Subject: Small indoor camera drone for next season

Hello,

We sell hobby toys to buyers of 14 and up. Next season we want a mini quadcopter in a cage, with a camera in its nose that sends live video to a phone. Beginners will fly it indoors, and it will hit walls, ceilings and furniture. We expect to sell 200,000 a year. The aircraft, without its handset, should leave the factory for about 9 euros.

It has to fit a box insert of 150 x 150 x 35 mm and weigh less than 80 g ready to fly. It must run on the cell that we already stock with its USB charger: a lithium-polymer pouch, 3.7 V, 450 mAh, 37 x 20 x 9 mm and 13 g, with a BT2.0 plug on one end. We will rate the flight at 5.6 minutes of hover, which leaves 17.7 W on average. It should still climb when the cell is nearly empty. Users must be able to change the cell without tools.

The camera should look anywhere from level to straight down. Setting it before take-off is enough, but it must stay put in flight. The aircraft should hold its height by itself, and the pilot must be able to tell nose from tail in the air.

Rooms may be as warm as 35 °C, and people fly one cell after another. Nothing may soften or fail from that. The aircraft must survive falls of 1 m onto a wooden floor, whichever way up it lands. If a propeller is blocked, all motors must stop within half a second. One press of a button on the aircraft must also stop them.

Please propose a design that we can take to tooling.

Regards,
Product manager, flying toys

---

## What the cell allows

The cell holds 3.7 V x 0.45 Ah = 1.67 Wh, and at 17.7 W that lasts 0.094 h, or 5.6 minutes. Hover power therefore rules the layout.

I aim at 65 g. Bought motors, cell, camera and video module take 32 g; mouldings, board, leads and small parts take about 40 g. The estimate is thus 72 g, and I size the lift for that. A fall of 1 m then brings 0.072 x 9.81 x 1 = 0.7 J.

## Options weighed

| Choice | Taken | Alternative | Why it loses |
|---|---|---|---|
| Drive | propeller on the motor's shaft | geared, larger propellers | four gear pairs, shafts and bearings, against the price |
| Motor | brushed, one transistor each | brushless | needs a three-phase controller each |
| Cage | two lattices joined at posts | rings round the propellers | leaves them open to ceilings and inverted falls |
| Lower structure | cage, hull, arms and motor pods in one | hull with screwed arms | more moulds, screws and labour |
| Camera aim | by hand, held by friction | small servo | costs mass and money for a setting made on the ground |

## Why the propellers stop at 53 mm

A 150 mm cage with the same gaps would take propellers of (150 - 11 - 13) / 2 = 63 mm. In hover each 53 mm propeller needs 1.15 mN m at 20,000 rpm, or 2.4 W. For equal thrust the larger one saves about 0.4 W at the shaft. Its torque rises by a fifth, though, so the winding's loss rises from 1.5² x 0.38 = 0.86 W to about 1.2 W. Without gears nearly all the gain is gone, so the cage stays at 130 mm.

Rotors stand 66 mm apart across and 65 mm along. That leaves at least 12 mm between tips, and the tips stay about 4 mm inside the cage's side at their own height. The hull reaches about 6 mm in under each disc, which costs some thrust.

## Thrust, torque and current

Each motor is 8 x 16 mm, with 0.82 mN m per ampere and two bronze bushes. I estimate that cage and hull take a sixth of the thrust.

| Per motor | Hover | Flat out, full cell | Available |
|---|---|---|---|
| Thrust | 22 g | 36 g | - |
| Torque | 1.15 mN m | 1.9 mN m | 1.4 rated, 2.1 peak |
| Current | 1.5 A | about 2.4 A | limited to 2.7 A |

Net lift is 4 x 22 x 5/6 = 73 g in hover, and 4 x 36 x 5/6 = 120 g flat out, or 1.7 times the weight. This allows for the transistor in the motors' common supply: its 0.01 ohm drops 4 x 2.4 x 0.01 = 0.1 V flat out, which costs each motor about 1 g of thrust. I estimate 1.4 times at the end of a charge.

In hover a motor needs 2.3 V x 1.5 A, so four take 14 W. Video, control and losses, 0.2 W of them in the common transistor, use the rest of the 17.7 W. The peak is 4 x 2.7 + 0.3 = 11.1 A, below the cell's 15 A trip but barely within its 25C rating, 25 x 0.45 = 11.25 A, so the limiter's tolerance must be worked out. The cell's socket carries 9 A continuously and 15 A in bursts, so full throttle is for bursts only. The controller ends each burst, after a time to be tested, by holding the motors to their rated 1.4 mN m: 4 x 1.8 + 0.3 = 7.5 A.

## Keeping the motors cool and in place

I allow 1.25 W of heat for each motor in hover. Its cap has a 5.6 mm hole and two side vents that let the propeller's wash onto the can; the air leaves by windows in the pod. I estimate 60 °C at the can, and 70 °C in a 35 °C room. The pod's wall is only 0.7 to 0.9 mm, so it is PP, and the cap with its spring tabs is PA6.

Four ribs grip the can, 0.25 mm tight at its foot. The motor stands on steps 1 mm above the pod's floor, where its leads turn. The cap keeps it down.

## A cage that gives and still lets air through

Lattice bars are 1 x 1 mm. Nose and tail, 1.2 mm proud, take the knocks from ahead and behind; elsewhere the rims do, 2.2 x 2.7 mm below and 1.8 x 1.9 mm above. Six posts and two end plates join the halves. Both halves are an impact copolymer of PP, chosen to bend rather than crack, and shrink alike.

## A camera that stays where it is put

The camera turns on two trunnions, each in an O-ring of 1 mm cord in a 0.8 mm gap. That friction is meant to hold the setting. One post stops it at 6° above level and 6° past straight down. The bezel sweeps √(4.65² + 5.8²) = 7.4 mm about an axis 8 mm up, so it clears a flat floor by 0.6 mm.

## Changing the cell, and stopping

The bay is 38 x 21 x 10 mm. A hinged door below has a hairpin latch for a fingernail. The cell's socket hangs on a 34 mm pigtail, so cell and socket come out together and are parted in the open. The cell sits 8.8 mm behind the centre to balance the camera.

The board reads each motor's current and switches off all four after a 0.1 s stall. Each press of the button resets the controller, and pull-downs then switch the motors off. A motor whose own transistor has failed shorted would run on, so a stall or a press also opens the transistor in the motors' common supply. A barometer under foam serves height hold. Green front propellers and a tail light show the heading.

## Pieces and processes

At 200,000 a year moulds pay for themselves. Both cage halves are shaped to need no slides, which keeps the moulds simple and serves the price.

| Piece | Material | Process and what it asks |
|---|---|---|
| Lower cage, upper cage | PP | injection moulding; edges where mould halves slide shut lean 3° |
| Hull cover, cell tray, battery door | ABS | injection moulding; draft on walls and deep ribs |
| Camera shell and back | ABS | injection moulding; split so that both draw along the lens |
| Motor caps | PA6 | injection moulding; catches formed by tongues of the mould outside the tabs |
| Propellers, two hands | PP | injection moulding; green and black |
| Feet, button plunger | TPE | injection moulding |
| Cell pad, barometer foam | polyurethane foam | die cutting |
| Flight board | FR4 | four-layer board, assembled |

Motors, cell, camera, video module, connectors, switch, light, O-rings and eighteen 1.4 x 5 screws are bought.

## Leads, assembly and service

Motor leads, 0.6 mm thick, run in pairs up an open channel in each inner arm, at least 1.5 mm wide. They end in plugs good for 3 A. The light uses the outer ways of a three-way plug, so it can't be swapped with a motor's. The camera's flex has a loop for the tilt.

Feet, door, video module and camera go into the lower cage first. Tray and board follow under four shared screws, then motors, caps, light and plugs. Cover, plunger and propellers come next, and the upper cage closes everything with eight screws from below. The cell goes in last. A new propeller means taking out those eight screws.

## Check against the brief

| Target | Verdict |
|---|---|
| 150 x 150 x 35 mm | met: 130 x 132.4 x 31.2 mm |
| Under 80 g | met by estimate: 72 g, which is over my own 65 g |
| 3.7 V cell as stocked | met: 37 x 20 x 9 mm in a bay of 38 x 21 x 10 mm, BT2.0 socket |
| 5.6 min, 17.7 W | to be tested: 1.67 Wh / 17.7 W = 0.094 h, or 5.6 minutes, at 72 g; no reserve, as it uses the full charge, so any shortfall must be made good by lighter mouldings |
| Climbs at end of charge | to be tested |
| Cell changed without tools | met: latch and plug part by hand |
| Level to straight down | met: -6° to 96° |
| Camera stays put | to be tested |
| Height hold | to be tested |
| Live video to a phone | to be tested with the 2.4 GHz module |
| Nose told from tail | met by colour and light |
| 35 °C rooms, repeated flights | to be tested at the can, the cell and the video module, and for the PP ribs' lasting grip |
| 1 m falls | to be tested |
| Stop on stall and by button | not shown: power is cut after 0.1 s by design, also with a motor's transistor shorted, but only air and friction slow the free propellers; their run-down must be worked out and tested, and a brake added if it takes over 0.4 s |
| 200,000 a year | the processes suit it; mould cavities and assembly time are still to be worked out |
| 9 euros | not costed, which must happen before tooling; direct drive, brushed motors, hand tilt, the one-piece lower cage and slide-free cage moulds serve it |

The weakest number is the winding's resistance. At 0.63 ohm instead of 0.38 I estimate 5.0 minutes, and hardly any climb at the end, so samples must be measured and a maximum written into the motor's order. The cage keeps walls and ceilings away from the propellers, but a corner of furniture can enter the 24 mm between the rims and strike one, which the crash tests must include. A finger can pass too and be cut. Bars close enough to stop one would cost hover time, but EU class C0 asks that blade injuries be limited. This stays open until a safety assessment settles whether closer bars are needed; in any case the box and the instructions must warn buyers to keep hands, hair and faces away from turning propellers. On carpet the tilted camera may touch; if that does harm, the feet must grow, for which the insert leaves 3.8 mm. If a motor's transistor and the one in the common supply both fail shorted, neither the stall stop nor the button can switch that motor off; the cell must be unplugged.

design.py (build123d, millimetres) builds the pieces and their assembly, and ends with product, the parts list, where each made piece names the folder of its shop programs. Its other words: bodies: what moves as one, the first standing still; joins: how the copies of a body hold; joints: a tree, each at 0 in the pose drawn; after: joints that move first; holds_by: the pair that keeps a setting, or hand, or load; lifted: off the floor for this move; stops: copies that meet at the end of a range; cables: drawn only; order: each copy with the way it comes from, and how far; show: about six seconds of the product at work; comes_out: pulls right out; limbs: a latch, tab or flap that bends as part of its piece; yearly: how many are made in a year; spec: the ratings, loads, sizes and flows of such a product; turn: leaves its place by turning; aside: pushed off its place meanwhile; drives: what moves each axis; tools: tool points with their payload; balances: it walks, flies, swims or balances. Part 1 of 2:

FILE: design.py
"""Caged mini camera quadcopter: four direct-drive rotors between two lattices, a hull with cell and boards, a camera tilted by hand."""

import math
from functools import cache
from itertools import pairwise

from build123d import *


# Cage
SIZE, CORNER_R, LEAN = 130, 6.5, 3  # the sides lean in toward the top
BASE, PARTING, POST_SEAM, TOP = 2.7, 3.3, 21.7, 31.2
RIM_W, LOWER_RIM_H, UPPER_RIM_W, UPPER_RIM_H, EDGE_R, BLEND_R = 2.2, 2.7, 1.8, 1.9, 0.8, 0.8
BAR_W, BAR_H = 1, 1
WALL, DRAFT, FINE, FIT = 1.1, 1, 0.6, 0.2  # FINE: the draft of ribs, bosses and bores; FIT: the play between mouldings
SHUT = 3  # the least lean of an edge along which a mould's halves slide shut
POST_AT, POST_D, POST_EDGE, UPPER_BOSS_D = 60.7, 4.9, 59.7, 3.4
SPIGOT_D, SPIGOT_H = 2.8, 1
SIDE_POST_X, SIDE_POST_D, SIDE_POST_W, SIDE_POST_FACE = 62.2, 3.8, 6.6, 62.6
SIDE_PIN_D, SIDE_PIN_H, SIDE_CORE_D = 1.5, 3.5, 2
STRIP_W, STRIP_T, BUTTON_ROUND_D, BUTTON_SLOT_R, BUTTON_SLOT_ARC = 17, 1.2, 24, 7.4, 62
STRIP_BLEND_R, STRIP_DIMPLE_Y, STRIP_DIMPLE_D = 3, 26, 2

# Tapping screws 1.4 x 5 and their holes
SCREW_D, SCREW_L, HEAD_D, HEAD_H = 1.4, 5, 2.7, 1.16
PILOT_D, CLEAR_D, WELL_D, TIP_ROOM, LEAD = 1.1, 1.6, 3.2, 1, 0.3
CORNER_SEAT = POST_SEAM - SPIGOT_H - 1.2

# Hull and end plates
HULL_HALF, ROOM_HALF, BELLY, FLOOR, DECK = 12.6, 11.3, 1.6, 2.7, 14.2
NOSE, NOSE_FLAT, NOSE_BEVEL, CHIN_L = 66.2, 10.4, 38, 4.5
END_ROOM, END_ROOM_HALF, PLATE_HALF, PLATE_BACK = 64.4, 9.8, 12.2, 58.8
BROW_HALF, BROW_TOP = 8, 16.7
END_SCREW = (10, 60.6)
END_SEAT, END_BOSS_HALF = DECK - SPIGOT_H - 1.2, 2.4
VENT_FRONT, VENT_REAR, VENT_PITCH, VENT_W, VENT_LENGTHS, VENTS = -46.8, 35.5, 2.6, 1.1, (14, 8), 8
NOTCH_Y, NOTCH_W, NOTCH_X, NOTCH_TOP = -37.5, 11.4, 10.3, 4.7  # air notch in the hull's edge, beside the Wi-Fi module
BAY_RIBS, BAY_HALF = (-6, 9, 24), 10.5
LEDGE_Y = (-13, 29.5)

# Rotors
ROTOR_X, ROTOR_Y, PROP_Z = 33, 32.5, 25.5
POD_D, POD_BOTTOM, POD_TOP, CAP_D, CAP_TOP = 10, 2.3, 14.9, 9.7, 21.2
CAP_HOLE, CAP_VENT_W, CAP_VENT_Z = 5.6, 2.6, 17.2  # they let the propeller's wash onto the can
MOTOR_D, MOTOR_L, MOTOR_Z, END_CAP_H, SHAFT_D, SHAFT_OUT = 8, 16, 4.2, 0.9, 1, 5.5  # 816 coreless motor
HUB_BORE, HUB_GRIP = 1.1, 0.92  # a propeller's bore, and the circle inside its three flats
POD_BORE, CRUSH, CRUSH_W, LAND = MOTOR_D + 0.35, 0.25, 0.5, 1.5  # a pod's bore at its mouth, and its ribs: interference on the can, width, length of a land
STEP_R, STEP_W, LEADS_OUT = 2.7, 0.9, 1.9  # the steps that a motor stands on, and where its leads leave the end cap
WINDOW_W, TAB_WAY_W, LATCH_Z, LATCH_H, LATCH_W, LATCH_R = 2.6, 3, 10.5, 1.5, 4.8, 5.25
TAB_W, TAB_INNER_R, BARB, RELIEF_W, RELIEF_H = 2.7, 4.45, 0.35, 1.2, 1.3
RELIEF_X = (TAB_W + RELIEF_W) / 2 + 0.05
FOOT_D = 5.5
FOOT_STEM_D, FOOT_HEAD_D, FOOT_LIP, FOOT_TOP = 2.2, 2.9, POD_BOTTOM + 0.9, MOTOR_Z - 0.3
OUTER_ARM_W, INNER_ARM_W, CHANNEL_W, ARM_TOP, CHANNEL_Z = 2.1, 3.7, 1.6, 13, 10.8
OUTER_ARM_TOP, ARM_STEP = 8.7, 5.7
HUB_D, HUB_BELOW, HUB_ABOVE, BLADES = 3.9, 4.1, 1.8, 3
BLADE_T, BLADE_EDGE, CAMBER = 0.85, 0.5, 0.05
PIP_D, PIP_ON_BLADE, PIP_ON_ARM = 1.2, 5, 40.5  # pips match the clockwise propellers to their pods
# radius, chord, pitch angle; the outer half has an even pitch of 36, to suit the motor
BLADE = [(1, 2.6, 26), (3, 3.6, 26), (6, 5.2, 26), (10, 6.4, 25), (15, 7, 21), (20, 6.6, 16), (23.3, 5.4, 14), (25.4, 3.7, 13), (26.5, 1.5, 12)]
# place, hand (1 is anticlockwise from above), angle of the first blade
ROTORS = {
    "front right": (-ROTOR_X, -ROTOR_Y, 1, 0),
    "front left": (ROTOR_X, -ROTOR_Y, -1, 190),
    "rear left": (ROTOR_X, ROTOR_Y, 1, 320),
    "rear right": (-ROTOR_X, ROTOR_Y, -1, 220),
}

# Camera
PIVOT_Y, PIVOT_Z, ARCH_R, ARCH_BEVEL, SLOT_HALF = -59.2, 8, 6.1, 0.3, 6.2
BARREL_R, BARREL_HALF, BARREL_FRONT, BARREL_SPLIT = 5.6, 5.8, 4.9, 1.6
SNOUT_D, SNOUT_L, BEZEL_R, BEZEL_BEVEL = 10.9, 5.8, 4.65, 0.7  # the bezel sweeps a radius of 7.4, and stays above the soles at every tilt
TRUNNION_D, TRUNNION_END, SADDLE_END, SADDLE_RAMP = 2.6, 7.5, -55.2, (0.5, 2.5)  # the ramp leads the barrel in under the brow
RING_BORE, RING_CORD, RING_X, RING_SQUEEZE = 2.5, 1, 6.85, 0.2  # O-ring 2.5 x 1 on each trunnion
SADDLE_D = TRUNNION_D + 2 * (RING_CORD - RING_SQUEEZE)
LENS_D, LENS_FRONT = 6, 0.55 - SNOUT_L
SENSOR_W, SENSOR_SEAT, SENSOR_L, CAMERA_BORE, FLEX_W = 6, -4.2, 4.1, 9, 4.8  # square module, with the tail of a 15-way 0.3 mm flex socket
TILT = (-6, 96)  # from a little above level to a little past straight down
LUG_W, LUG_END, LUG_UNDER = 4, 7, 2.2  # the lug on the camera's back and the snout meet one post as stops
WIFI_Y, WIFI_W, WIFI_L, WIFI_T, WIFI_Z, WIFI_HOLE = -40.6, 21, 18, 0.8, 7.9, (8.7, 6.6)

# Battery door
HINGE_Y, HINGE_Z, HINGE_R, HINGE_PIN_D, HINGE_PIN_END = -23.8, 3, 1.7, 2, 11.1
KNUCKLE_X, KNUCKLE_Y, KNUCKLE_R, KNUCKLE_TOP = 10.1, (-25.8, -20.6), 1.7, 3.8
DOOR_HALF, DOOR_SHOULDER, DOOR_END, DOOR_Z, DOOR_OPEN = 12.3, -19.8, 32, 1.3, 125
MOUTH_END = DOOR_END + FIT
FLANGE_X, FLANGE_T, FLANGE_TOP, FLANGE_END = BAY_HALF, 1, 5.5, 26  # upstands that stiffen the door, outside the cell's bay
DOOR_VENT_X, DOOR_VENT_Y, DOOR_VENTS, DOOR_VENT_PITCH = (2.3, 9), -10.7, 12, 2.5
DENT_Y, DENT_L, DENT_W, DENT_DEPTH, DIMPLE_Y = 23.5, 17, 8, 0.45, 5.5
HOOK_Y, HOOK_Z, HOOK_W, HOOK_T, HOOK_GAP, HOOK_BARB, HOOK_BEND = 29.5, 8.7, 9, 1, 1, 0.65, 7  # hairpin latch, placed by its bend, that frees at about 3.3 N
NAIL_W, NAIL_L = 5, 1

# Cell, tray, flight board and cover
CELL_W, CELL_L, CELL_H, CELL_Y = 20, 37, 9, 8.8  # 902035 pouch with its protection board, placed to balance the camera
CELL_ROOM, CELL_STOP_X = 38, 5.2
TRAY_Z, TRAY_T, TRAY_HALF, TRAY_WALL_Y, TRAY_WINDOW = 12.7, 1, 11.15, -24.9, (3, 24)
TRAY_FILLET = TRAY_T / 2  # in the corners of the box round the pigtail
PAD_W, PAD_Y, FOAM_T = 12, 9.5, 4  # soft foam, squeezed by a quarter on the cell and on the barometer
BOARD_W, BOARD_L, BOARD_T, BOARD_Z = 21, 63, 0.8, 14.7
BOARD_SCREW, BOARD_PIN_X, BOARD_PIN_D = (8.5, 29.5), 4.2, 1.4  # four screws draw board and tray down onto the hull's bosses
BOARD_TOP, TRAY_ROOF, TRAY_END = BOARD_Z + BOARD_T, TRAY_Z + TRAY_T, BOARD_SCREW[1] + TRAY_HALF - BOARD_SCREW[0]
SOCKET_X, SOCKET_Y, SOCKET_PITCH, SOCKET_BACK, SOCKET_FRONT, SOCKET_H, PLUG_H = 6.5, 24.4, 1.2, 2, 2.5, 1.4, 1.6  # Molex Pico-EZmate 78171 and 78172
POWER_PITCH, POWER_W, POWER_T, POWER_L, POWER_PLUG_OUT, POWER_PLUG_IN, POWER_ROOT = 2, 5.9, 3.6, 6.5, 2.5, 4.8, 1.5  # BT2.0 plug on the cell, socket on a pigtail
PIGTAIL_Y, CELL_OUT = -20, 22  # where the pigtail is soldered to the board, and how far it lets the cell out
SWITCH_BASE_H, SWITCH_H, SWITCH_TRAVEL = 1.6, 2.5, 0.2  # C&K PTS810
BARO_AT, AERIAL_AT, FOAM_W = (6.2, 0), (1.2, 17.6), 5
COVER_TOP, COVER_T, COVER_HALF, COVER_END, TONGUE_HALF, TONGUE_END = 20.5, 1, 12.3, 58.5, 7.9, 63.2
COVER_SCREW, COVER_SEAT, COVER_KEY_Y, COVER_RIB_Y = (8.5, 51.6), DECK + WALL, 43, 3.2
CEILING = COVER_TOP - COVER_T
PLUNGER_D, COLLAR_D, COLLAR_T, PLUNGER_PLAY = 3.4, 5.4, 1.2, 0.5  # the play keeps tolerances from holding the switch down
GUIDE_TOP, PLUNGER_STROKE = 24.7, 1  # then the collar lands on the guide; the soft stem, 13 N/mm, has put 11 N on the switch
PLUNGER_FOOT, PLUNGER_TOP = BOARD_TOP + SWITCH_H, TOP - STRIP_T - PLUNGER_PLAY
COLLAR_Z = GUIDE_TOP + PLUNGER_STROKE
LED_D, LED_Y = 3, 60.4

HALF = SIZE / 2
FOUR = [(-1, -1), (1, -1), (1, 1), (-1, 1)]
FROM_BELOW = (180, 0, 0)
BOARD_PINS = [(BOARD_PIN_X, way * BOARD_SCREW[1]) for way in (-1, 1)]
WIFI_SCREWS, WIFI_PINS = ([(way * WIFI_HOLE[0], WIFI_Y + hand * way * WIFI_HOLE[1]) for way in (-1, 1)] for hand in (-1, 1))


def slope(angle):
    return math.tan(math.radians(angle))


def four(x, y, z=0):
    """A place in each quarter of the plan."""
    return [(sx * x, sy * y, z) for sx, sy in FOUR]


def pair(x, y, z=0):
    """A place on each side of the hull."""
    return [(-x, y, z), (x, y, z)]


def block(x0, x1, y0, y1, root, tip, draft=FINE, end_draft=None):
    """A rib or pocket of that plan at height root, drawn in toward height tip (in y by end_draft, if that differs)."""
    dx, dy = (2 * abs(tip - root) * slope(a) for a in (draft, draft if end_draft is None else end_draft))
    with BuildPart() as rib:
        for z, width, length in ((root, x1 - x0, y1 - y0), (tip, x1 - x0 - dx, y1 - y0 - dy)):
            with BuildSketch(Plane.XY.offset(z)), Locations(((x0 + x1) / 2, (y0 + y1) / 2)):
                Rectangle(width, length)
        loft(ruled=True)
    return rib.part


def peg(d, root, tip, draft=FINE, lead=0, flare=0):
    """A boss or bore about z, d across at height root and drawn in toward tip; lead chamfers its tip, flare its root."""
    way, r0 = math.copysign(1, tip - root), d / 2
    r1 = r0 - abs(tip - root) * slope(draft)
    start = [(r0 + flare, root), (r0, root + way * flare)] if flare else [(r0, root)]
    end = [(r1, tip - way * lead), (r1 - lead, tip)] if lead else [(r1, tip)]
    return turned([(0, root), *start, *end, (0, tip)])


def turned(profile):
    """A profile of (radius, z) revolved about z."""
    with BuildPart() as body:
        with BuildSketch(Plane.XZ):
            Polygon(*profile, align=None)
        revolve(axis=Axis.Z)
    return body.part


def prism(plane, profile, start, end):
    """A profile on that plane, drawn out from start to end along its normal."""
    with BuildPart() as body:
        with BuildSketch(plane.offset(start)):
            Polygon(*profile, align=None)
        extrude(amount=end - start, dir=plane.z_dir)
    return body.part


def pilot(mouth, seat):
    """The cored hole for a screw whose head bears at height seat."""
    return peg(PILOT_D, mouth, seat + math.copysign(SCREW_L + TIP_ROOM, mouth - seat), flare=0.2)


def blend(plane, u, z, along, up, start, end, r=BLEND_R):
    """Rounds the corner at (u, z) between a post and a rim, or a wall and a roof; along and up point into the open."""
    with BuildPart() as web:
        with BuildSketch(plane.offset(start)):
            with Locations((u + along * (r - 0.5) / 2, z + up * (r - 0.5) / 2)):
                Rectangle(r + 0.3, r + 0.3)
            with Locations((u + along * r, z + up * r)):
                Circle(r, mode=Mode.SUBTRACT)
        extrude(amount=end - start, dir=plane.z_dir)
    return web.part


def window_blends(z, up, inside, corner, side):
    """The blends on one quarter of a rim at height z, from its inner face outward, at the corner post and the side post."""
    with BuildPart() as webs:
        add(blend(Plane.XZ, corner, z, -1, up, -HALF - 1, -inside))
        add(blend(Plane.YZ, corner, z, -1, up, inside, HALF + 1))
        add(blend(Plane.YZ, side, z, 1, up, inside, HALF + 1))
        add(envelope(), mode=Mode.INTERSECT)
    return webs.part


def lattice(paths):
    """The bars of one quarter, along paths of points."""
    with BuildSketch() as bars:
        for a, b in (ends for path in paths for ends in pairwise(path)):
            run = Vector(b) - Vector(a)
            with Locations(Vector(a) + run / 2):
                SlotCenterToCenter(run.length, BAR_W, rotation=math.degrees(math.atan2(run.Y, run.X)))
        split(bisect_by=Plane.XZ, keep=Keep.BOTTOM)
    return bars.sketch


@cache
def envelope():
    """The outer surface that rims and posts share."""
    with BuildPart() as body:
        with BuildSketch(Plane.XY.offset(PARTING)) as plan:
            RectangleRounded(SIZE, SIZE, CORNER_R)
        extrude(amount=TOP - PARTING, taper=LEAN)
        extrude(plan.sketch, amount=BELLY - PARTING)
    return body.part


@cache
def skin():
    """The envelope with the bevelled nose and tail standing proud of it."""
    bevel_x, bevel_y = NOSE_FLAT + 5, NOSE - 5 * slope(NOSE_BEVEL)
    side = [(NOSE_FLAT, -NOSE), (bevel_x, -bevel_y), (bevel_x, bevel_y), (NOSE_FLAT, NOSE)]
    with BuildPart() as body:
        with BuildSketch(Plane.XY.offset(PARTING)) as plan:
            Polygon(*side, *[(-x, -y) for x, y in side], align=None)
        extrude(amount=TOP - PARTING, taper=LEAN)
        extrude(plan.sketch, amount=BELLY - PARTING)
        add(envelope())
    return body.part


@cache
def brow():
    """Where the seam of the nose arches over the lens."""
    with BuildPart() as body:
        with BuildSketch(Plane.XZ.offset(TONGUE_END)):
            with BuildLine():
                ThreePointArc((-BROW_HALF, DECK), (0, BROW_TOP), (BROW_HALF, DECK))
                Line((BROW_HALF, DECK), (-BROW_HALF, DECK))
            make_face()
        extrude(amount=5, dir=(0, -1, 0))
    return body.part


@cache
def hull_room():
    """The trough inside the hull, narrower at both ends and bevelled over the chin."""
    rise, top = 1.4, BROW_TOP + 1
    with BuildPart() as room:
        for z, end in ((FLOOR, END_ROOM - rise), (FLOOR + rise, END_ROOM), (top, END_ROOM + (top - FLOOR - rise) * slope(FINE))):
            with BuildSketch(Plane.XY.offset(z)):
                Rectangle(2 * (END_ROOM_HALF + (z - FLOOR) * slope(FINE)), 2 * end)
        loft(ruled=True)
        add(block(-ROOM_HALF, ROOM_HALF, -END_SCREW[1], END_SCREW[1], FLOOR, top, -FINE))
    return room.part


def arch_outline(more=0):
    """The opening's outline about the camera's axis, or one that is wider by more."""
    r, foot, floor = ARCH_R + more, SLOT_HALF + more, FLOOR - PIVOT_Z
    with BuildSketch() as outline:
        with BuildLine():
            Polyline((r, 0), (foot, floor), (foot, -PIVOT_Z), (-foot, -PIVOT_Z), (-foot, floor), (-r, 0))
            ThreePointArc((-r, 0), (0, r), (r, 0))
        make_face()
    return outline.sketch


@cache
def lens_arch():
    """The opening in the nose that the camera looks through, with its bevelled edge."""
    nose = Plane((0, (PIVOT_Z - PARTING) * slope(LEAN) - NOSE, PIVOT_Z), x_dir=(1, 0, 0), z_dir=(0, -1, slope(LEAN)))
    with BuildPart() as opening:
        with BuildSketch(Plane((0, 1.45 - END_ROOM, PIVOT_Z), x_dir=(1, 0, 0), z_dir=(0, -1, 0))):
            add(arch_outline())
        extrude(amount=5, dir=(0, -1, 0))
        for ahead in (-ARCH_BEVEL - 0.2, ARCH_BEVEL):
            with BuildSketch(nose.offset(ahead)):
                add(arch_outline(ahead + ARCH_BEVEL))
        loft(ruled=True)
    return opening.part


def saddle(plane, at, z, d, top, start, end, ramp=None):
    """A round-bottomed notch for a pin of diameter d, open and chamfered at height top; with a ramp (run, rise), its rear flank steps back."""
    r, mouth = d / 2, d / 2 + (top - z) * slope(DRAFT)
    back, knee = (ramp[0] + 0.1, [(at + r + ramp[0] + 0.1, z + ramp[1])]) if ramp else (0, [])
    with BuildPart() as notch:
        with BuildSketch(plane.offset(start)):
            with BuildLine():
                Polyline((at + r, z), *knee, (at + mouth + back, top - LEAD), (at + mouth + back + LEAD, top), (at - mouth - LEAD, top), (at - mouth, top - LEAD), (at - r, z))
                ThreePointArc((at - r, z), (at, z - r), (at + r, z))
            make_face()
        extrude(amount=end - start, dir=plane.z_dir)
    return notch.part


def tilted(y, z, angle):
    """Where a point of the camera, given from its pivot, lies at that tilt."""
    at = Vector(0, y, z).rotate(Axis.X, angle)
    return PIVOT_Y + at.Y, PIVOT_Z + at.Z


def hinge_slots():
    """Where the door's pins lie in their knuckles."""
    with BuildPart() as slots:
        add(saddle(Plane.YZ, HINGE_Y, HINGE_Z, HINGE_PIN_D + FIT, KNUCKLE_TOP, KNUCKLE_X, ROOM_HALF))
        mirror(about=Plane.YZ)
    return slots.part


def air_notch():
    return block(NOTCH_X, HULL_HALF + 1, NOTCH_Y - NOTCH_W / 2, NOTCH_Y + NOTCH_W / 2, 0, NOTCH_TOP)


def flange_room():
    """The bay's walls are let in, and its ribs end, to clear the door's upstands."""
    with BuildPart() as room:
        add(block(BAY_HALF - 1, FLANGE_X + FLANGE_T + FIT, DOOR_SHOULDER + 0.5, FLANGE_END + 0.6, FLOOR, FLANGE_TOP + FIT))
        mirror(about=Plane.YZ)
    return room.part


def door_stop(z):
    """The y of the bevel that the open door lies against, at height z."""
    return HINGE_Y - HINGE_R / math.sin(math.radians(DOOR_OPEN)) + (HINGE_Z - z) / slope(DOOR_OPEN)


# Side views of the arms as (x, z). Each has a thin gusset where it meets a wall.
OUTER_ARM_UNDER = [(45.5, BASE), (42.5, ARM_STEP), (38.3, ARM_STEP), (38.2, BASE)]
OUTER_ARM = [(HALF - 1, BASE), *OUTER_ARM_UNDER, (37, BASE), (37, OUTER_ARM_TOP), (43, OUTER_ARM_TOP), (46.3, BASE + LOWER_RIM_H), (HALF - 1, BASE + LOWER_RIM_H)]
INNER_ARM_UNDER = [(26.9, POD_BOTTOM), (19.3, CHANNEL_Z - 0.9), (12.9, CHANNEL_Z - 0.9), (12.75, BASE)]
INNER_ARM = [(30.2, POD_BOTTOM), *INNER_ARM_UNDER, (12, BASE), (12, ARM_TOP), (21.5, ARM_TOP), (28.8, ARM_STEP), (30.2, ARM_STEP)]
# under the motor the channel has no floor, so that the leads turn in a wide bend
CHANNEL = [(31.2, POD_BOTTOM - 0.5), (27.5, POD_BOTTOM - 0.5), (27.5, 3), (19.7, CHANNEL_Z), (11, CHANNEL_Z), (11, POD_TOP), (31.2, POD_TOP)]


def arm(profile, width, draft=DRAFT):
    """A side view drawn out to an arm's width, along the line of the rotors."""
    with BuildPart() as body:
        add(prism(Plane.XZ, profile, -ROTOR_Y - width, -ROTOR_Y + width))
        add(block(0, SIZE, ROTOR_Y - width / 2, ROTOR_Y + width / 2, 0, DECK + 1, draft), mode=Mode.INTERSECT)
    return body.part


@cache
def motor_bore():
    """A bore with four crush ribs, each gripping the can on a land at its foot and one near its top. The motor stands on four steps, above a room for its leads."""
    low, back, foot, top = (MOTOR_D - CRUSH) / 2, MOTOR_D / 2 + 0.5, MOTOR_Z + LAND, POD_TOP - 1.5
    high = low + (top - LAND - foot) * slope(FINE)
    with BuildPart() as bore:
        add(peg(POD_BORE, POD_TOP, FOOT_LIP, flare=0.2))
        with BuildPart(mode=Mode.SUBTRACT):
            with PolarLocations(0, 4, start_angle=45):
                add(block(1, POD_D, -CRUSH_W / 2 - 0.1, CRUSH_W / 2 + 0.1, MOTOR_Z, POD_TOP))
            add(turned([(low, MOTOR_Z), (back, MOTOR_Z), (back, POD_TOP - 0.3), (high, top), (high, top - LAND), (low, foot)]), mode=Mode.INTERSECT)
        with PolarLocations(0, 4, start_angle=45):
            add(block(STEP_R, POD_D, -STEP_W / 2, STEP_W / 2, FOOT_LIP, MOTOR_Z), mode=Mode.SUBTRACT)
    return bore.part


def pod_windows():
    """In front of and behind the motor, up to the bars that its cap snaps under."""
    with BuildPart() as windows:
        add(block(-WINDOW_W / 2, WINDOW_W / 2, FOOT_D / 2, LATCH_R + 1.5, LATCH_Z, POD_BOTTOM, -SHUT, -FINE))  # their sides lean
        mirror(about=Plane.XZ)
    return windows.part


def corner_well():
    return peg(WELL_D + 0.1, BASE, CORNER_SEAT)


def side_core():
    return peg(SIDE_CORE_D, BASE, POST_SEAM - SIDE_PIN_H - 1.5)


def end_well():
    return peg(WELL_D, BELLY - 0.1, END_SEAT)


@cache
def pod():
    """The socket of one motor."""
    with BuildPart() as body:
        add(peg(POD_D, BASE, POD_TOP))
        add(peg(POD_D, BASE, POD_BOTTOM))
        # the frame of each window, and the ways for the cap's tabs behind it
        with BuildPart():
            add(peg(2 * (LATCH_R + 1), BASE, LATCH_Z + LATCH_H))
            add(block(-LATCH_W / 2 - 0.1, LATCH_W / 2 + 0.1, -POD_D, POD_D, BASE, POD_TOP), mode=Mode.INTERSECT)
        with BuildPart(mode=Mode.SUBTRACT):
            add(peg(2 * LATCH_R, LATCH_Z, POD_TOP, -FINE))
            add(block(-TAB_WAY_W / 2, TAB_WAY_W / 2, -POD_D, POD_D, LATCH_Z, POD_TOP, -FINE), mode=Mode.INTERSECT)
    return body.part


@cache
def hull():
    """The spine's trough, with everything that stands in it."""
    sx, sy = END_SCREW
    with BuildPart() as body:
        side = [(HULL_HALF - 0.1, BELLY), (HULL_HALF, FLOOR), (HULL_HALF - (DECK - FLOOR) * slope(DRAFT), DECK)]
        add(prism(Plane.XZ, side + [(-x, z) for x, z in reversed(side)], -HALF - 5, HALF + 5))
        add(brow())
        add(skin(), mode=Mode.INTERSECT)
        # chin, rounded at both ends
        with BuildSketch(Plane.YZ):
            flat = NOSE + 0.1 - CHIN_L
            with BuildLine():
                Line((0, BELLY), (flat, BELLY))
                Bezier((flat, BELLY), (flat + CHIN_L, BELLY), (flat + CHIN_L, PARTING))
                Polyline((flat + CHIN_L, PARTING), (flat + CHIN_L, TOP), (0, TOP), (0, BELLY))
            make_face()
            mirror(about=Plane.YZ)
        extrude(amount=HULL_HALF + 1, both=True, mode=Mode.INTERSECT)
        add(hull_room(), mode=Mode.SUBTRACT)
        # mouth of the cell bay, and the way of the camera's snout through the floor
        add(block(-HULL_HALF - 1, HULL_HALF + 1, HINGE_Y + 0.8, MOUTH_END, 0, FLOOR, 0), mode=Mode.SUBTRACT)
        add(prism(Plane.YZ, [(door_stop(0), 0), (0, 0), (0, FLOOR), (door_stop(FLOOR), FLOOR)], -KNUCKLE_X, KNUCKLE_X), mode=Mode.SUBTRACT)
        add(lens_arch(), mode=Mode.SUBTRACT)
        with BuildSketch():
            # room for a fingernail behind the latch
            with Locations((0, MOUTH_END)):
                RectangleRounded(NAIL_W, 2 * NAIL_L, 0.8)
            with Locations((0, PIVOT_Y)):
                Circle(SLOT_HALF)
                Rectangle(2 * SLOT_HALF, SLOT_HALF, align=(Align.CENTER, Align.MAX))
            # vents, long and short in turn
            for k in range(VENTS):
                with Locations((0, VENT_FRONT + k * VENT_PITCH), (0, VENT_REAR + (VENTS - 1 - k) * VENT_PITCH)):
                    SlotOverall(VENT_LENGTHS[k % 2], VENT_W)
        extrude(amount=FLOOR, mode=Mode.SUBTRACT)

        with BuildPart():
            # bosses for the end plates and the cover
            for way in (-1, 1):
                add(block(sx - END_BOSS_HALF, ROOM_HALF + 0.6, way * sy - END_BOSS_HALF, way * sy + END_BOSS_HALF - 0.05, FLOOR, DECK))
                with Locations((COVER_SCREW[0], way * COVER_SCREW[1])):
                    add(peg(UPPER_BOSS_D - 0.1, FLOOR, DECK))
                    add(block(0, ROOM_HALF + 0.6 - COVER_SCREW[0], -0.55, 0.55, FLOOR, DECK - 1))
            # saddle of the camera's trunnion and its ring
            add(block(SLOT_HALF, TRUNNION_END + 1.5, -sy - END_BOSS_HALF + 0.1, SADDLE_END, FLOOR, DECK))
            with BuildPart(mode=Mode.SUBTRACT):
                add(saddle(Plane.YZ, PIVOT_Y, PIVOT_Z, SADDLE_D, DECK, SLOT_HALF, ROOM_HALF, SADDLE_RAMP))
                add(block(0, TRUNNION_END + FIT + 0.05, -HALF, 0, DECK, FLOOR), mode=Mode.INTERSECT)
            # bosses that locate the tray and take the board's screws
            for way in (-1, 1):
                with Locations((BOARD_SCREW[0], way * BOARD_SCREW[1])):
                    add(peg(UPPER_BOSS_D - 0.1, FLOOR, TRAY_ROOF, lead=0.2))
            with Locations((0, -BOARD_SCREW[1])):
                add(block(BOARD_SCREW[0], ROOM_HALF + 0.6, -0.55, 0.55, FLOOR, TRAY_Z))
            # the rear boss backs the wall that stops the cell, and is braced to the floor
            add(block(CELL_STOP_X, ROOM_HALF + 0.6, CELL_Y + CELL_ROOM / 2, CELL_Y + CELL_ROOM / 2 + WALL + 0.1, FLOOR, TRAY_Z))
            add(block(BOARD_SCREW[0] - 0.55, BOARD_SCREW[0] + 0.55, BOARD_SCREW[1], MOUTH_END + 2.3, FLOOR, CHANNEL_Z - 2))
            # ribs that centre the cell and carry the tray
            for y in BAY_RIBS:
                add(block(BAY_HALF, ROOM_HALF + 0.6, y - 0.6, y + 0.6, FLOOR, TRAY_Z))
            # knuckle of the door
            with BuildSketch(Plane.YZ.offset(KNUCKLE_X)) as knuckle:
                with Locations((sum(KNUCKLE_Y) / 2, (KNUCKLE_TOP + FLOOR - KNUCKLE_R) / 2)):
                    Rectangle(KNUCKLE_Y[1] - KNUCKLE_Y[0], KNUCKLE_TOP - FLOOR + KNUCKLE_R)
                fillet(knuckle.vertices().group_by(Axis.Y)[0], KNUCKLE_R)
            extrude(amount=HULL_HALF - 0.2 - KNUCKLE_X)
            mirror(about=Plane.YZ)
        add(hinge_slots(), mode=Mode.SUBTRACT)

        # the Wi-Fi module lies on two screw bosses and two posts with pins
        for x, y in WIFI_SCREWS:
            add(block(*sorted((x, math.copysign(ROOM_HALF + 0.6, x))), y - 0.55, y + 0.55, FLOOR, WIFI_Z - 1))
        with Locations(*WIFI_SCREWS):
            add(peg(UPPER_BOSS_D - 0.2, FLOOR, WIFI_Z))
            add(pilot(WIFI_Z, WIFI_Z + WIFI_T), mode=Mode.SUBTRACT)
        with Locations(*WIFI_PINS):
            add(peg(BOARD_PIN_D + 1, FLOOR, WIFI_Z))
            add(peg(BOARD_PIN_D, WIFI_Z, WIFI_Z + WIFI_T + 0.7, 0, lead=LEAD))
        # post that stops the camera: the snout meets its face, the lug its top
        face, top = tilted(BEZEL_BEVEL - SNOUT_L, 0.08 - SNOUT_D / 2, TILT[1])[0], tilted(LUG_END, -LUG_UNDER, TILT[0])[1]
        add(block(-LUG_W / 2, LUG_W / 2, face, face + 1.6, FLOOR, top, 0))

        # seat of the status light: a rib behind its flange, a saddle before it
        add(block(-2.8, 2.8, LED_Y - 1.25, LED_Y, FLOOR, DECK - 0.4))
        add(block(-2.8, 2.8, LED_Y + 1, LED_Y + 2.25, FLOOR, DECK))
        add(light_way(), mode=Mode.SUBTRACT)
        with Locations(*four(*END_SCREW)):
            add(end_well(), mode=Mode.SUBTRACT)
            add(peg(CLEAR_D, DECK, END_SEAT, 0), mode=Mode.SUBTRACT)
            add(peg(SPIGOT_D + FIT, DECK, DECK - SPIGOT_H), mode=Mode.SUBTRACT)
        with Locations(*four(*COVER_SCREW)):
            add(pilot(DECK, COVER_SEAT), mode=Mode.SUBTRACT)
        with Locations(*four(*BOARD_SCREW)):
            add(pilot(TRAY_ROOF, BOARD_TOP), mode=Mode.SUBTRACT)
    return body.part


def light_way():
    """The status light's hole, half in the hull and half in what closes it."""
    with BuildPart() as hole:
        with BuildSketch(Plane.XZ.offset(-LED_Y - 1)), Locations((0, DECK)):
            Circle((LED_D + FIT) / 2)
        extrude(amount=-6)
    return hole.part


@cache
def make_lower_cage():
    rim, rotor, post = HALF - RIM_W / 2 - 0.1, (ROTOR_X, ROTOR_Y), (POST_AT, POST_AT)
    wall, node, tee = HULL_HALF - 0.6, (ROTOR_X, 2.5), (20, 47)
    with BuildPart() as quarter:
        # a cross through the pod, a diamond round it, and half of the middle bar
        bars = lattice([[post, rotor, (wall, 12.5)], [(rim, 2), rotor, tee, (wall, 55)],
                        [tee, (ROTOR_X, rim), (58.5, ROTOR_Y), node, (wall, 24.5)], [node, (ROTOR_X, -1)], [(wall, 0), (rim, 0)]])
        extrude(bars.moved(Location((0, 0, BASE))), amount=BAR_H, dir=(0, 0, 1))
        with Locations(rotor):
            add(pod())
        add(arm(OUTER_ARM, OUTER_ARM_W))
        add(arm(INNER_ARM, INNER_ARM_W))
        # corner post: a shell that follows the corner, on a screw boss
        with BuildPart():
            with BuildSketch(Plane.XY.offset(BASE)), Locations((POST_EDGE, POST_EDGE)):
                Rectangle(CORNER_R, CORNER_R, align=Align.MIN)
            extrude(amount=POST_SEAM - BASE, taper=FINE)
            add(envelope(), mode=Mode.INTERSECT)
        with Locations(post):
            add(peg(POST_D, BASE, POST_SEAM))
        add(window_blends(BASE + LOWER_RIM_H, 1, HALF - RIM_W + 0.3, POST_EDGE + 0.03, SIDE_POST_W / 2 - 0.03))
        mirror(about=Plane.XZ)
        # side post
        with BuildPart():
            add(block(SIDE_POST_FACE, SIZE, -SIDE_POST_W / 2, SIDE_POST_W / 2, BASE, POST_SEAM))
            add(envelope(), mode=Mode.INTERSECT)
        with Locations((SIDE_POST_X, 0)):
            add(peg(SIDE_POST_D, BASE, POST_SEAM))
        # ledge along the mouth of the cell bay
        add(block(wall, HULL_HALF + BAR_W, *LEDGE_Y, BASE, BASE + BAR_H, 0))

    with BuildPart() as cage:
        with BuildSketch(Plane.XY.offset(BASE)):
            Rectangle(SIZE + 2, SIZE + 2)
            RectangleRounded(SIZE - 2 * RIM_W, SIZE - 2 * RIM_W, CORNER_R - RIM_W, mode=Mode.SUBTRACT)
            Rectangle(2 * wall, SIZE + 2, mode=Mode.SUBTRACT)
        extrude(amount=LOWER_RIM_H)
        add(envelope(), mode=Mode.INTERSECT)
        add(quarter.part)
        add(quarter.part.mirror(Plane.YZ))
        add(hull())
        add(air_notch(), mode=Mode.SUBTRACT)
        add(flange_room(), mode=Mode.SUBTRACT)
        with Locations(*[(math.copysign(PIP_ON_ARM, x), y) for x, y, hand, _ in ROTORS.values() if hand < 0]):
            add(peg(PIP_D, OUTER_ARM_TOP, OUTER_ARM_TOP + 0.4, 10))
        # the motor leads run in an open channel from each pod into the hull
        with BuildPart(mode=Mode.SUBTRACT):
            add(arm(CHANNEL, CHANNEL_W - 0.15, -FINE))
            mirror(about=Plane.XZ)
            mirror(about=Plane.YZ)
        with Locations(*four(*rotor)):
            add(motor_bore(), mode=Mode.SUBTRACT)
            add(pod_windows(), mode=Mode.SUBTRACT)
            add(peg(FOOT_STEM_D, POD_BOTTOM, FOOT_LIP, 0, flare=0.2), mode=Mode.SUBTRACT)
        with Locations(*four(*post)):
            add(corner_well(), mode=Mode.SUBTRACT)
            add(peg(CLEAR_D, POST_SEAM, CORNER_SEAT, 0), mode=Mode.SUBTRACT)
            add(peg(SPIGOT_D + FIT, POST_SEAM, POST_SEAM - SPIGOT_H), mode=Mode.SUBTRACT)
        with Locations(*pair(SIDE_POST_X, 0)):
            add(side_core(), mode=Mode.SUBTRACT)
            add(peg(SIDE_PIN_D + FIT, POST_SEAM, POST_SEAM - SIDE_PIN_H - 0.5, flare=0.2), mode=Mode.SUBTRACT)
    return cage.part


@cache
def make_upper_cage():
    top_half = HALF - (TOP - PARTING) * slope(LEAN)
    rim, centre, post = top_half - UPPER_RIM_W / 2 - 0.2, (ROTOR_Y, ROTOR_Y), (POST_AT, POST_AT)
    strip, node, fork, under = STRIP_W / 2 - 0.6, (ROTOR_Y, 2.5), (57, ROTOR_Y), TOP - STRIP_T
    with BuildPart() as half:
        # a cross and a diamond over the rotor, tied to the side rim, and half of the middle bar
        bars = lattice([[post, (strip, strip)], [(rim, 2.5), centre, (strip, 57)], [(strip, 35), (ROTOR_Y, rim), fork, node, (strip, 29.5)],
                        [fork, (rim, ROTOR_Y)], [node, (ROTOR_Y, -1)], [(strip, 0), (rim, 0)]])
        extrude(bars.moved(Location((0, 0, TOP - BAR_H))), amount=BAR_H, dir=(0, 0, 1))
        # corner post, its boss, and the spigot that enters the lower post
        add(block(POST_EDGE - 0.7, SIZE, POST_EDGE - 0.7, SIZE, TOP, POST_SEAM, 6))
        with Locations(post):
            add(peg(UPPER_BOSS_D, TOP, POST_SEAM))
            add(peg(SPIGOT_D, POST_SEAM, POST_SEAM - SPIGOT_H, lead=0.2))
            add(pilot(POST_SEAM - SPIGOT_H, CORNER_SEAT), mode=Mode.SUBTRACT)
        add(window_blends(TOP - UPPER_RIM_H, -1, top_half - UPPER_RIM_W + 0.6, POST_EDGE - 0.45, SIDE_POST_W / 2 - 0.04))
        mirror(about=Plane.XZ)
        # side post and its pin
        add(block(SIDE_POST_FACE - 0.6, SIZE, -SIDE_POST_W / 2, SIDE_POST_W / 2, TOP, POST_SEAM, 5, DRAFT))
        with Locations((SIDE_POST_X, 0)):
            add(peg(SIDE_POST_D - 1.3, TOP, POST_SEAM))
            add(peg(SIDE_PIN_D, POST_SEAM, POST_SEAM - SIDE_PIN_H, lead=LEAD))

    with BuildPart() as end_plate:
        add(block(-PLATE_HALF, PLATE_HALF, PLATE_BACK - 0.2, SIZE, TOP, DECK))
        # hollow between and before its two screw bosses
        with BuildPart(mode=Mode.SUBTRACT):
            add(block(-END_ROOM_HALF, END_ROOM_HALF, 0, END_ROOM - 0.1, DECK, under, FINE, LEAN))
            add(block(-HALF, HALF, END_SCREW[1] + 1.7, SIZE, DECK, under), mode=Mode.INTERSECT)
        add(block(-END_SCREW[0] + 1.7, END_SCREW[0] - 1.7, 0, END_SCREW[1] + 2.2, DECK, under), mode=Mode.SUBTRACT)
        with Locations(*pair(*END_SCREW)):
            add(peg(SPIGOT_D, DECK, DECK - SPIGOT_H, lead=0.2))
            add(pilot(DECK - SPIGOT_H, END_SEAT), mode=Mode.SUBTRACT)

    with BuildPart() as outside:
        add(skin())
        fillet(outside.edges().group_by(Axis.Z)[-1], EDGE_R)

    with BuildPart() as cage:
        with BuildSketch(Plane.XY.offset(TOP)):
            Rectangle(SIZE + 4, SIZE + 4)
            RectangleRounded(2 * (top_half - UPPER_RIM_W), 2 * (top_half - UPPER_RIM_W), CORNER_R / 2, mode=Mode.SUBTRACT)
            Rectangle(2 * PLATE_HALF - 2, SIZE + 4, mode=Mode.SUBTRACT)
        extrude(amount=-UPPER_RIM_H)
        add(half.part)
        add(half.part.mirror(Plane.YZ))
        add(end_plate.part)
        add(end_plate.part.mirror(Plane.XZ))
        # top strip, which gives under a finger on its round
        with BuildSketch(Plane.XY.offset(TOP)) as top_strip:
            Rectangle(STRIP_W, 2 * POST_AT)
            Circle(BUTTON_ROUND_D / 2)
            with Locations((0, -PLATE_BACK - 1), (0, PLATE_BACK + 1)):
                Rectangle(2 * PLATE_HALF - 0.6, 2)
            fillet([v for v in top_strip.vertices() if abs(abs(v.X) - STRIP_W / 2) < 0.01], STRIP_BLEND_R)
        extrude(amount=-STRIP_T)
        with Locations((0, -STRIP_DIMPLE_Y), (0, STRIP_DIMPLE_Y)):
            add(peg(STRIP_DIMPLE_D, TOP, TOP - 0.25, 30), mode=Mode.SUBTRACT)
        with BuildSketch(Plane.XY.offset(TOP)), PolarLocations(0, 4, start_angle=45):
            SlotArc(Edge.make_circle(BUTTON_SLOT_R, start_angle=-BUTTON_SLOT_ARC / 2, end_angle=BUTTON_SLOT_ARC / 2), VENT_W)
        extrude(amount=-STRIP_T, mode=Mode.SUBTRACT)
        add(outside.part, mode=Mode.INTERSECT)
        add(brow(), mode=Mode.SUBTRACT)
        add(light_way(), mode=Mode.SUBTRACT)
    return cage.part


def cover_outside():
    with BuildPart() as body:
        add(block(-COVER_HALF, COVER_HALF, -COVER_END, COVER_END, DECK, COVER_TOP, LEAN))
        add(block(-TONGUE_HALF, TONGUE_HALF, -TONGUE_END, TONGUE_END, DECK, COVER_TOP, LEAN))
        fillet(body.edges().group_by(Axis.Z)[-1], COVER_T + 0.4)
    return body.part


def cover_room():
    with BuildPart() as room:
        add(block(COVER_T - COVER_HALF, COVER_HALF - COVER_T, COVER_T - COVER_END, COVER_END - COVER_T, DECK, CEILING, LEAN))
        add(block(COVER_T - TONGUE_HALF, TONGUE_HALF - COVER_T, COVER_T - TONGUE_END, TONGUE_END - COVER_T, DECK, CEILING, LEAN))
        fillet(room.edges().group_by(Axis.Z)[-1], 0.4)
    return room.part


def cover_well():
    return peg(WELL_D - 0.1, COVER_TOP, COVER_SEAT)


@cache
def make_hull_cover():
    inside = COVER_HALF - COVER_T
    with BuildPart() as cover:
        add(cover_outside())
        add(cover_room(), mode=Mode.SUBTRACT)
        with BuildPart():
            for way in (-1, 1):
                # screw well, and a key that centres the cover in the hull
                add(block(COVER_SCREW[0] - 2.5, inside + 0.3, way * COVER_SCREW[1] - 2.5, way * COVER_SCREW[1] + 2.5, CEILING + 0.2, DECK))
                key = [(inside - 1.1, CEILING + 0.2), (inside - 1, DECK - 1.5), (inside - 0.4, DECK - 1.5), (inside, DECK - 0.8), (inside + 0.1, CEILING + 0.2)]
                with BuildPart():
                    add(prism(Plane.XZ, key, -HALF, HALF))
                    add(block(0, HALF, way * COVER_KEY_Y - 0.6, way * COVER_KEY_Y + 0.6, COVER_TOP, DECK - 2), mode=Mode.INTERSECT)
            # finger that keeps the camera's ring in its saddle
            add(block(SLOT_HALF + 0.15, TRUNNION_END, PIVOT_Y - 1.25, PIVOT_Y + 1.25, CEILING + 0.2, PIVOT_Z + SADDLE_D / 2))
            mirror(about=Plane.YZ)
        # guide and stop of the button's plunger, on two ribs that carry a blow to the side walls
        add(peg(PLUNGER_D + 2.7, COVER_TOP, GUIDE_TOP, DRAFT))
        for y in (-COVER_RIB_Y, COVER_RIB_Y):
            add(block(-inside - 0.2, inside + 0.2, y - 0.45, y + 0.45, CEILING + 0.2, CEILING - 1, 0))
        add(plunger_bore(), mode=Mode.SUBTRACT)
        with Locations(*four(*COVER_SCREW)):
            add(cover_well(), mode=Mode.SUBTRACT)
            add(peg(CLEAR_D, DECK, COVER_SEAT, 0), mode=Mode.SUBTRACT)
        add(light_way(), mode=Mode.SUBTRACT)
    return cover.part


def plunger_bore():
    return peg(PLUNGER_D + 0.4, GUIDE_TOP, CEILING, flare=LEAD)


def pigtail_box():
    """Hangs from the tray's roof. Its rear wall, open in the middle, stops the cell; its front corners are feet that keep the door's pins in their knuckles."""
    front, stop, foot = TRAY_WALL_Y, CELL_Y - CELL_ROOM / 2, HINGE_Z + HINGE_PIN_D / 2 + FIT
    with BuildPart() as box:
        add(block(-TRAY_HALF, TRAY_HALF, front, stop, TRAY_Z, foot))
        fillet(box.edges().group_by(Axis.Z)[1], TRAY_FILLET + TRAY_T)
        with BuildPart(mode=Mode.SUBTRACT) as room:
            add(block(-KNUCKLE_X, KNUCKLE_X, front + WALL, stop - WALL - 0.1, TRAY_Z, foot, -FINE))
            fillet([e for e in room.edges() if e.center().Z > foot + 1], TRAY_FILLET)
        # the roof runs on before and behind the box
        straight = TRAY_HALF - TRAY_FILLET - TRAY_T
        for y, along in ((front + 0.01, -1), (stop - 0.01, 1)):
            add(blend(Plane.YZ, y, TRAY_Z, along, -1, -straight, straight, TRAY_FILLET))
        add(block(-CELL_STOP_X, CELL_STOP_X, stop - 3, stop + 3, TRAY_Z, foot, -FINE), mode=Mode.SUBTRACT)
        # room for the door's upstands and its hinge
        add(block(-HALF, HALF, HINGE_Y + 1.4, 0, foot, FLANGE_TOP + FIT), mode=Mode.SUBTRACT)
        add(block(-KNUCKLE_X, KNUCKLE_X, -HALF, 0, foot, HINGE_Z + HINGE_R + 0.5), mode=Mode.SUBTRACT)
    return box.part


@cache
def make_cell_tray():
    ear_r, edge = TRAY_HALF - BOARD_SCREW[0], BOARD_W / 2
    with BuildPart() as tray:
        with BuildSketch(Plane.XY.offset(TRAY_Z)):
            RectangleRounded(2 * TRAY_HALF, 2 * TRAY_END, ear_r)
            # windows for the cell's pad and the pigtail, and holes that fit over the hull's bosses
            with Locations((0, sum(TRAY_WINDOW) / 2)):
                RectangleRounded(PAD_W + 1, TRAY_WINDOW[1] - TRAY_WINDOW[0], 1.5, mode=Mode.SUBTRACT)
            with Locations((0, PIGTAIL_Y + 0.8)):
                RectangleRounded(POWER_W + 2, POWER_T + 2, 1, mode=Mode.SUBTRACT)
            with Locations(*four(*BOARD_SCREW)):
                Circle((UPPER_BOSS_D - 0.05) / 2, mode=Mode.SUBTRACT)
        extrude(amount=TRAY_T)
        add(pigtail_box())
        with BuildPart():
            # rail under the flight board's edge
            add(block(edge - 1, edge, -BOARD_SCREW[1] + 2.1, BOARD_SCREW[1] - 2.1, TRAY_ROOF, BOARD_Z, 0))
            mirror(about=Plane.YZ)
        # pads that the screws clamp between the board and the bosses
        with Locations(*four(*BOARD_SCREW)):
            add(peg(2 * ear_r - 0.1, TRAY_ROOF, BOARD_Z, 0))
            add(peg(CLEAR_D, TRAY_ROOF, BOARD_Z, 0), mode=Mode.SUBTRACT)
        # pins that locate the board, and a stud under the switch
        with Locations(*BOARD_PINS):
            add(peg(BOARD_PIN_D, TRAY_ROOF, BOARD_TOP + 0.7, 0, lead=LEAD))
        add(peg(2, TRAY_ROOF, BOARD_Z, 0))
    return tray.part


HOOK_CATCH, HOOK_TIP = FLOOR + FIT, MOUTH_END + HOOK_BARB  # the barb lies square over the hull's floor
HOOK_ROOT = HOOK_Y - HOOK_GAP / 2 - 0.15  # the rear face of the fixed leg, at the door


def hook_plan():
    return block(-HOOK_W / 2, HOOK_W / 2, 0, HALF, DOOR_Z, HOOK_Z + 2, SHUT)

def hook():
    """A hairpin that rises from the door and comes down to a tab at its rear edge, with a barb behind."""
    inner, outer, tab = HOOK_GAP / 2, HOOK_GAP / 2 + HOOK_T, DOOR_END - HOOK_T
    ramp_top = HOOK_CATCH + 3
    ramp_y = DOOR_END + (HOOK_Y + outer - DOOR_END) * (ramp_top - HOOK_CATCH) / (HOOK_Z - HOOK_CATCH)
    with BuildPart() as latch:
        with BuildSketch(Plane.YZ):
            with BuildLine():
                Polyline((HOOK_Y - inner, HOOK_Z), (HOOK_ROOT, FLOOR), (HOOK_ROOT - HOOK_T - 0.1, FLOOR), (HOOK_Y - outer, HOOK_Z))
                ThreePointArc((HOOK_Y - outer, HOOK_Z), (HOOK_Y, HOOK_Z + outer), (HOOK_Y + outer, HOOK_Z))
                Polyline((HOOK_Y + outer, HOOK_Z), (ramp_y, ramp_top), (HOOK_TIP, HOOK_CATCH + 0.3), (HOOK_TIP, HOOK_CATCH), (DOOR_END, HOOK_CATCH),
                         (DOOR_END, DOOR_Z), (tab, DOOR_Z), (tab, HOOK_CATCH), (HOOK_Y + inner, HOOK_Z))
                ThreePointArc((HOOK_Y + inner, HOOK_Z), (HOOK_Y, HOOK_Z + inner), (HOOK_Y - inner, HOOK_Z))
            make_face()
        extrude(amount=HOOK_W, both=True)
        add(hook_plan(), mode=Mode.INTERSECT)
    return latch.part


def door_flange():
    """An upstand beside the cell, which steps in past the knuckle to reach the hinge."""
    near, far, step = KNUCKLE_X - FIT - 0.1, FLANGE_X + FLANGE_T, DOOR_SHOULDER + 0.5
    plan = [(near - 1.4, HINGE_Y), (near, HINGE_Y), (near, step), (far, step + 1.5), (far, FLANGE_END), (FLANGE_X, FLANGE_END), (FLANGE_X, step + 5), (near - 1.4, step + 1)]
    side = [(HINGE_Y, FLOOR), (FLANGE_END, FLOOR), (FLANGE_END, FLOOR + 1), (0, FLANGE_TOP), (DOOR_SHOULDER - 1.5, FLANGE_TOP), (HINGE_Y, HINGE_Z + HINGE_R - 0.1)]
    with BuildPart() as flange:
        with BuildSketch(Plane.XY.offset(FLOOR)):
            Polygon(*plan, align=None)
        extrude(amount=FLANGE_TOP - FLOOR, taper=FINE)
        add(prism(Plane.YZ, side, 0, HALF), mode=Mode.INTERSECT)
        # lead-in beside the cell
        lead_in = [(FLANGE_X - 0.2, FLANGE_TOP - 1.5), (FLANGE_X + 0.4, FLANGE_TOP + 0.2), (FLANGE_X - 0.2, FLANGE_TOP + 0.2)]
        add(prism(Plane.XZ, lead_in, -FLANGE_END, CELL_ROOM / 2 - CELL_Y + 1), mode=Mode.SUBTRACT)
    return flange.part


@cache
def make_battery_door():
    tongue = KNUCKLE_X - FIT
    with BuildPart() as door:
        with BuildSketch(Plane.YZ):
            with Locations((HINGE_Y, HINGE_Z)):
                Circle(HINGE_R)
            with Locations((HINGE_Y, DOOR_Z)):
                Rectangle(DOOR_SHOULDER - HINGE_Y, FLOOR - DOOR_Z, align=Align.MIN)
        extrude(amount=tongue, both=True)
        with BuildSketch(Plane.XY.offset(DOOR_Z)), Locations((0, DOOR_SHOULDER)):
            RectangleRounded(2 * DOOR_HALF, DOOR_END - DOOR_SHOULDER, 0.6, align=(Align.CENTER, Align.MIN))
        extrude(amount=FLOOR - DOOR_Z)
        # hinge pins
        with BuildSketch(Plane.YZ), Locations((HINGE_Y, HINGE_Z)):
            Circle(HINGE_PIN_D / 2)
        extrude(amount=HINGE_PIN_END, both=True)
        chamfer([e for e in door.edges().filter_by(GeomType.CIRCLE) if abs(abs(e.arc_center.X) - HINGE_PIN_END) < 0.01], 0.15)
        add(door_flange())
        add(door_flange().mirror(Plane.YZ))
        # two rows of vents, the first two of each shorter
        x0, x1 = DOOR_VENT_X
        with BuildSketch(Plane.XY.offset(DOOR_Z)):
            for k in range(DOOR_VENTS):
                with Locations(*pair((x0 + x1) / 2, DOOR_VENT_Y + k * DOOR_VENT_PITCH)):
                    SlotOverall(x1 - x0, VENT_W)
            for k in (1.7, 2.7):
                with Locations(*pair((x0 + x1 - 1.7) / 2, DOOR_VENT_Y - k * DOOR_VENT_PITCH)):
                    SlotOverall(x1 - x0 - 1.7, VENT_W)
        extrude(amount=FLOOR - DOOR_Z, mode=Mode.SUBTRACT)
        add(finger_dent(), mode=Mode.SUBTRACT)
        with Locations((0, DIMPLE_Y)):
            add(peg(1.8, DOOR_Z, DOOR_Z + 0.25, 30), mode=Mode.SUBTRACT)
        # the latch stands in a notch of the rear edge
        add(block(-HOOK_W / 2 - 0.5, HOOK_W / 2 + 0.5, HOOK_ROOT, HALF, DOOR_Z, FLOOR, 0), mode=Mode.SUBTRACT)
        add(hook())
    return door.part


def finger_dent():
    r = (DENT_W**2 / 4 + DENT_DEPTH**2) / (2 * DENT_DEPTH)
    centre = (0, DENT_Y, DOOR_Z + DENT_DEPTH - r)
    with BuildPart() as dent:
        with BuildSketch(Plane(centre)):
            Ellipse(r * DENT_L / DENT_W, r)
            split(bisect_by=Plane.XZ, keep=Keep.BOTTOM)
        revolve(axis=Axis(centre, (1, 0, 0)), revolution_arc=180)
    return dent.part


def cap_outside(down_to):
    return peg(CAP_D + 2 * (POD_TOP - down_to) * slope(FINE), down_to, CAP_TOP)


def cap_vents():
    return block(-CAP_D, CAP_D, -CAP_VENT_W / 2, CAP_VENT_W / 2, CAP_TOP, CAP_VENT_Z, LEAN)


def tab_plan(down_to):
    """The width of a cap's tabs."""
    return block(-TAB_W / 2, TAB_W / 2, -POD_D, POD_D, POD_TOP, down_to, SHUT)  # they taper toward their barbs


def cap_reliefs():
    """The arches in a cap's rim, on both sides of each tab."""
    r, rise = RELIEF_W / 2, RELIEF_H - RELIEF_W / 2
    crown = r - rise * slope(SHUT)
    with BuildPart() as arches:
        with BuildSketch(Plane.XZ) as arch:
            Polygon((-r, 0), (r, 0), (crown - r * slope(SHUT), RELIEF_H), (r * slope(SHUT) - crown, RELIEF_H), align=None)
            fillet(arch.vertices().group_by(Axis.Y)[-1], crown - 0.01)
        extrude(amount=POD_D, both=True)
    with BuildPart() as both:
        with Locations(*pair(RELIEF_X, 0, POD_TOP)):
            add(arches.part)
    return both.part


@cache
def make_motor_cap():
    catch, tip, ceiling = LATCH_Z - FIT, LATCH_Z - 1.4, MOTOR_Z + MOTOR_L + FIT / 2
    behind_tabs = block(-RELIEF_X, RELIEF_X, -POD_D, POD_D, tip, CAP_TOP, 0)
    with BuildPart() as cap:
        add(cap_outside(POD_TOP))
        fillet(cap.edges().sort_by(Axis.Z)[-1], 0.9)
        add(peg(MOTOR_D + FIT, POD_TOP, ceiling), mode=Mode.SUBTRACT)
        # lead-in of the bore, which leaves the tabs' roots whole
        with BuildPart(mode=Mode.SUBTRACT):
            add(peg(MOTOR_D + FIT + 0.4, POD_TOP, POD_TOP + LEAD, 45))
            add(behind_tabs, mode=Mode.SUBTRACT)
        add(peg(CAP_HOLE, ceiling, CAP_TOP, 0), mode=Mode.SUBTRACT)
        add(cap_vents(), mode=Mode.SUBTRACT)
        # two tabs, splayed to leave them room beside the can, each with a barb that snaps under a bar of the pod
        root_r, catch_r = CAP_D / 2, CAP_D / 2 + (POD_TOP - catch) * slope(SHUT)
        with BuildPart():
            add(turned([(CAP_HOLE / 2, POD_TOP), (root_r, POD_TOP), (catch_r, catch), (LATCH_R + BARB, catch), (LATCH_R + BARB, catch - 0.3), (catch_r - 0.2, tip), (CAP_HOLE / 2, tip)]))
            add(tab_plan(tip), mode=Mode.INTERSECT)
        # room behind the tabs and arched reliefs beside them, so that they bend over their whole length
        with BuildPart(mode=Mode.SUBTRACT):
            add(peg(2 * TAB_INNER_R, tip, POD_TOP + RELIEF_H - 0.1, SHUT))
            add(behind_tabs, mode=Mode.INTERSECT)
        add(cap_reliefs(), mode=Mode.SUBTRACT)
    return cap.part


@cache
def make_foot():
    """A dome on a barbed stem, which snaps through the pod's floor."""
    stem, head = FOOT_STEM_D / 2, FOOT_HEAD_D / 2
    with BuildPart() as foot:
        with BuildSketch(Plane.XZ):
            with BuildLine():
                Polyline((FOOT_D / 2, POD_BOTTOM), (stem, POD_BOTTOM), (stem, FOOT_LIP), (head, FOOT_LIP), (head, FOOT_LIP + 0.15), (stem - 0.1, FOOT_TOP), (0, FOOT_TOP), (0, 0))
                TangentArc((0, 0), (FOOT_D / 2, POD_BOTTOM), tangent=(1, 0))
            make_face()
        revolve(axis=Axis.Z)
    return foot.part


def camber_line(chord, pitch, stretch=1):
    """Trailing edge, middle and leading edge of a blade's section, as (y, z)."""
    y = stretch * chord / 2 * math.cos(math.radians(pitch))
    sag = CAMBER * chord * (0.5 - stretch**2)
    return [(-y, sag - y * slope(pitch)), (0, CAMBER * chord / 2), (y, sag + y * slope(pitch))]


def parabola(start, middle, end):
    """The control points of the parabola through three points."""
    return start, tuple(2 * m - (a + b) / 2 for a, m, b in zip(start, middle, end)), end


@cache
def blade():
    with BuildPart() as body:
        for radius, chord, pitch in BLADE:
            line, thick = camber_line(chord, pitch), (BLADE_EDGE, BLADE_T, BLADE_EDGE)
            back, face = ([(y, z + way * t / 2) for (y, z), t in zip(line, thick)] for way in (1, -1))
            with BuildSketch(Plane.YZ.offset(radius)):
                with BuildLine():
                    Bezier(*parabola(*back))
                    Line(back[-1], face[-1])
                    Bezier(*parabola(*reversed(face)))
                    Line(face[0], back[0])
                make_face()
        loft()
    return body.part


def shaft_bore():
    """Three flats give to the 1 mm shaft, so that the hub round them isn't stretched; the shaft's end stops on the floor."""
    floor = MOTOR_Z + MOTOR_L + SHAFT_OUT - PROP_Z
    with BuildPart() as bore:
        with BuildSketch(Plane.XY.offset(-HUB_BELOW)):
            Circle(HUB_BORE / 2)
            RegularPolygon(HUB_GRIP / 2, 3, major_radius=False, mode=Mode.INTERSECT)
        extrude(amount=floor + HUB_BELOW)
        add(turned([(0, -HUB_BELOW), (HUB_BORE / 2 + 0.2, -HUB_BELOW), (0, 1 - HUB_BELOW)]))
    return bore.part


@cache
def make_propeller_ccw():
    with BuildPart() as propeller:
        add(peg(HUB_D, 0, -HUB_BELOW, DRAFT))
        add(peg(HUB_D, 0, HUB_ABOVE, DRAFT))
        fillet(propeller.edges().sort_by(Axis.Z)[-1], 1.1)
        with PolarLocations(0, BLADES, start_angle=0):
            add(blade())
        add(shaft_bore(), mode=Mode.SUBTRACT)
    return propeller.part


@cache
def make_propeller_cw():
    with BuildPart() as propeller:
        mirror(make_propeller_ccw(), about=Plane.XZ)
        with PolarLocations(PIP_ON_BLADE, BLADES):
            add(peg(PIP_D, 0.15, 1.1, 10))
    return propeller.part


def along_y(shape):
    """A shape made about z, laid about y: its +z becomes +y."""
    return shape.rotate(Axis.X, -90)


@cache
def barrel():
    """The camera's drum about its pivot, with slightly coned ends for draft."""
    with BuildPart() as drum:
        with BuildSketch() as profile:
            Polygon((-BARREL_HALF, 0), (BARREL_HALF, 0), (BARREL_HALF - 0.2, BARREL_R), (0.2 - BARREL_HALF, BARREL_R), align=None)
            fillet(profile.vertices().group_by(Axis.Y)[-1], 0.7)
        revolve(axis=Axis.X)
    return drum.part
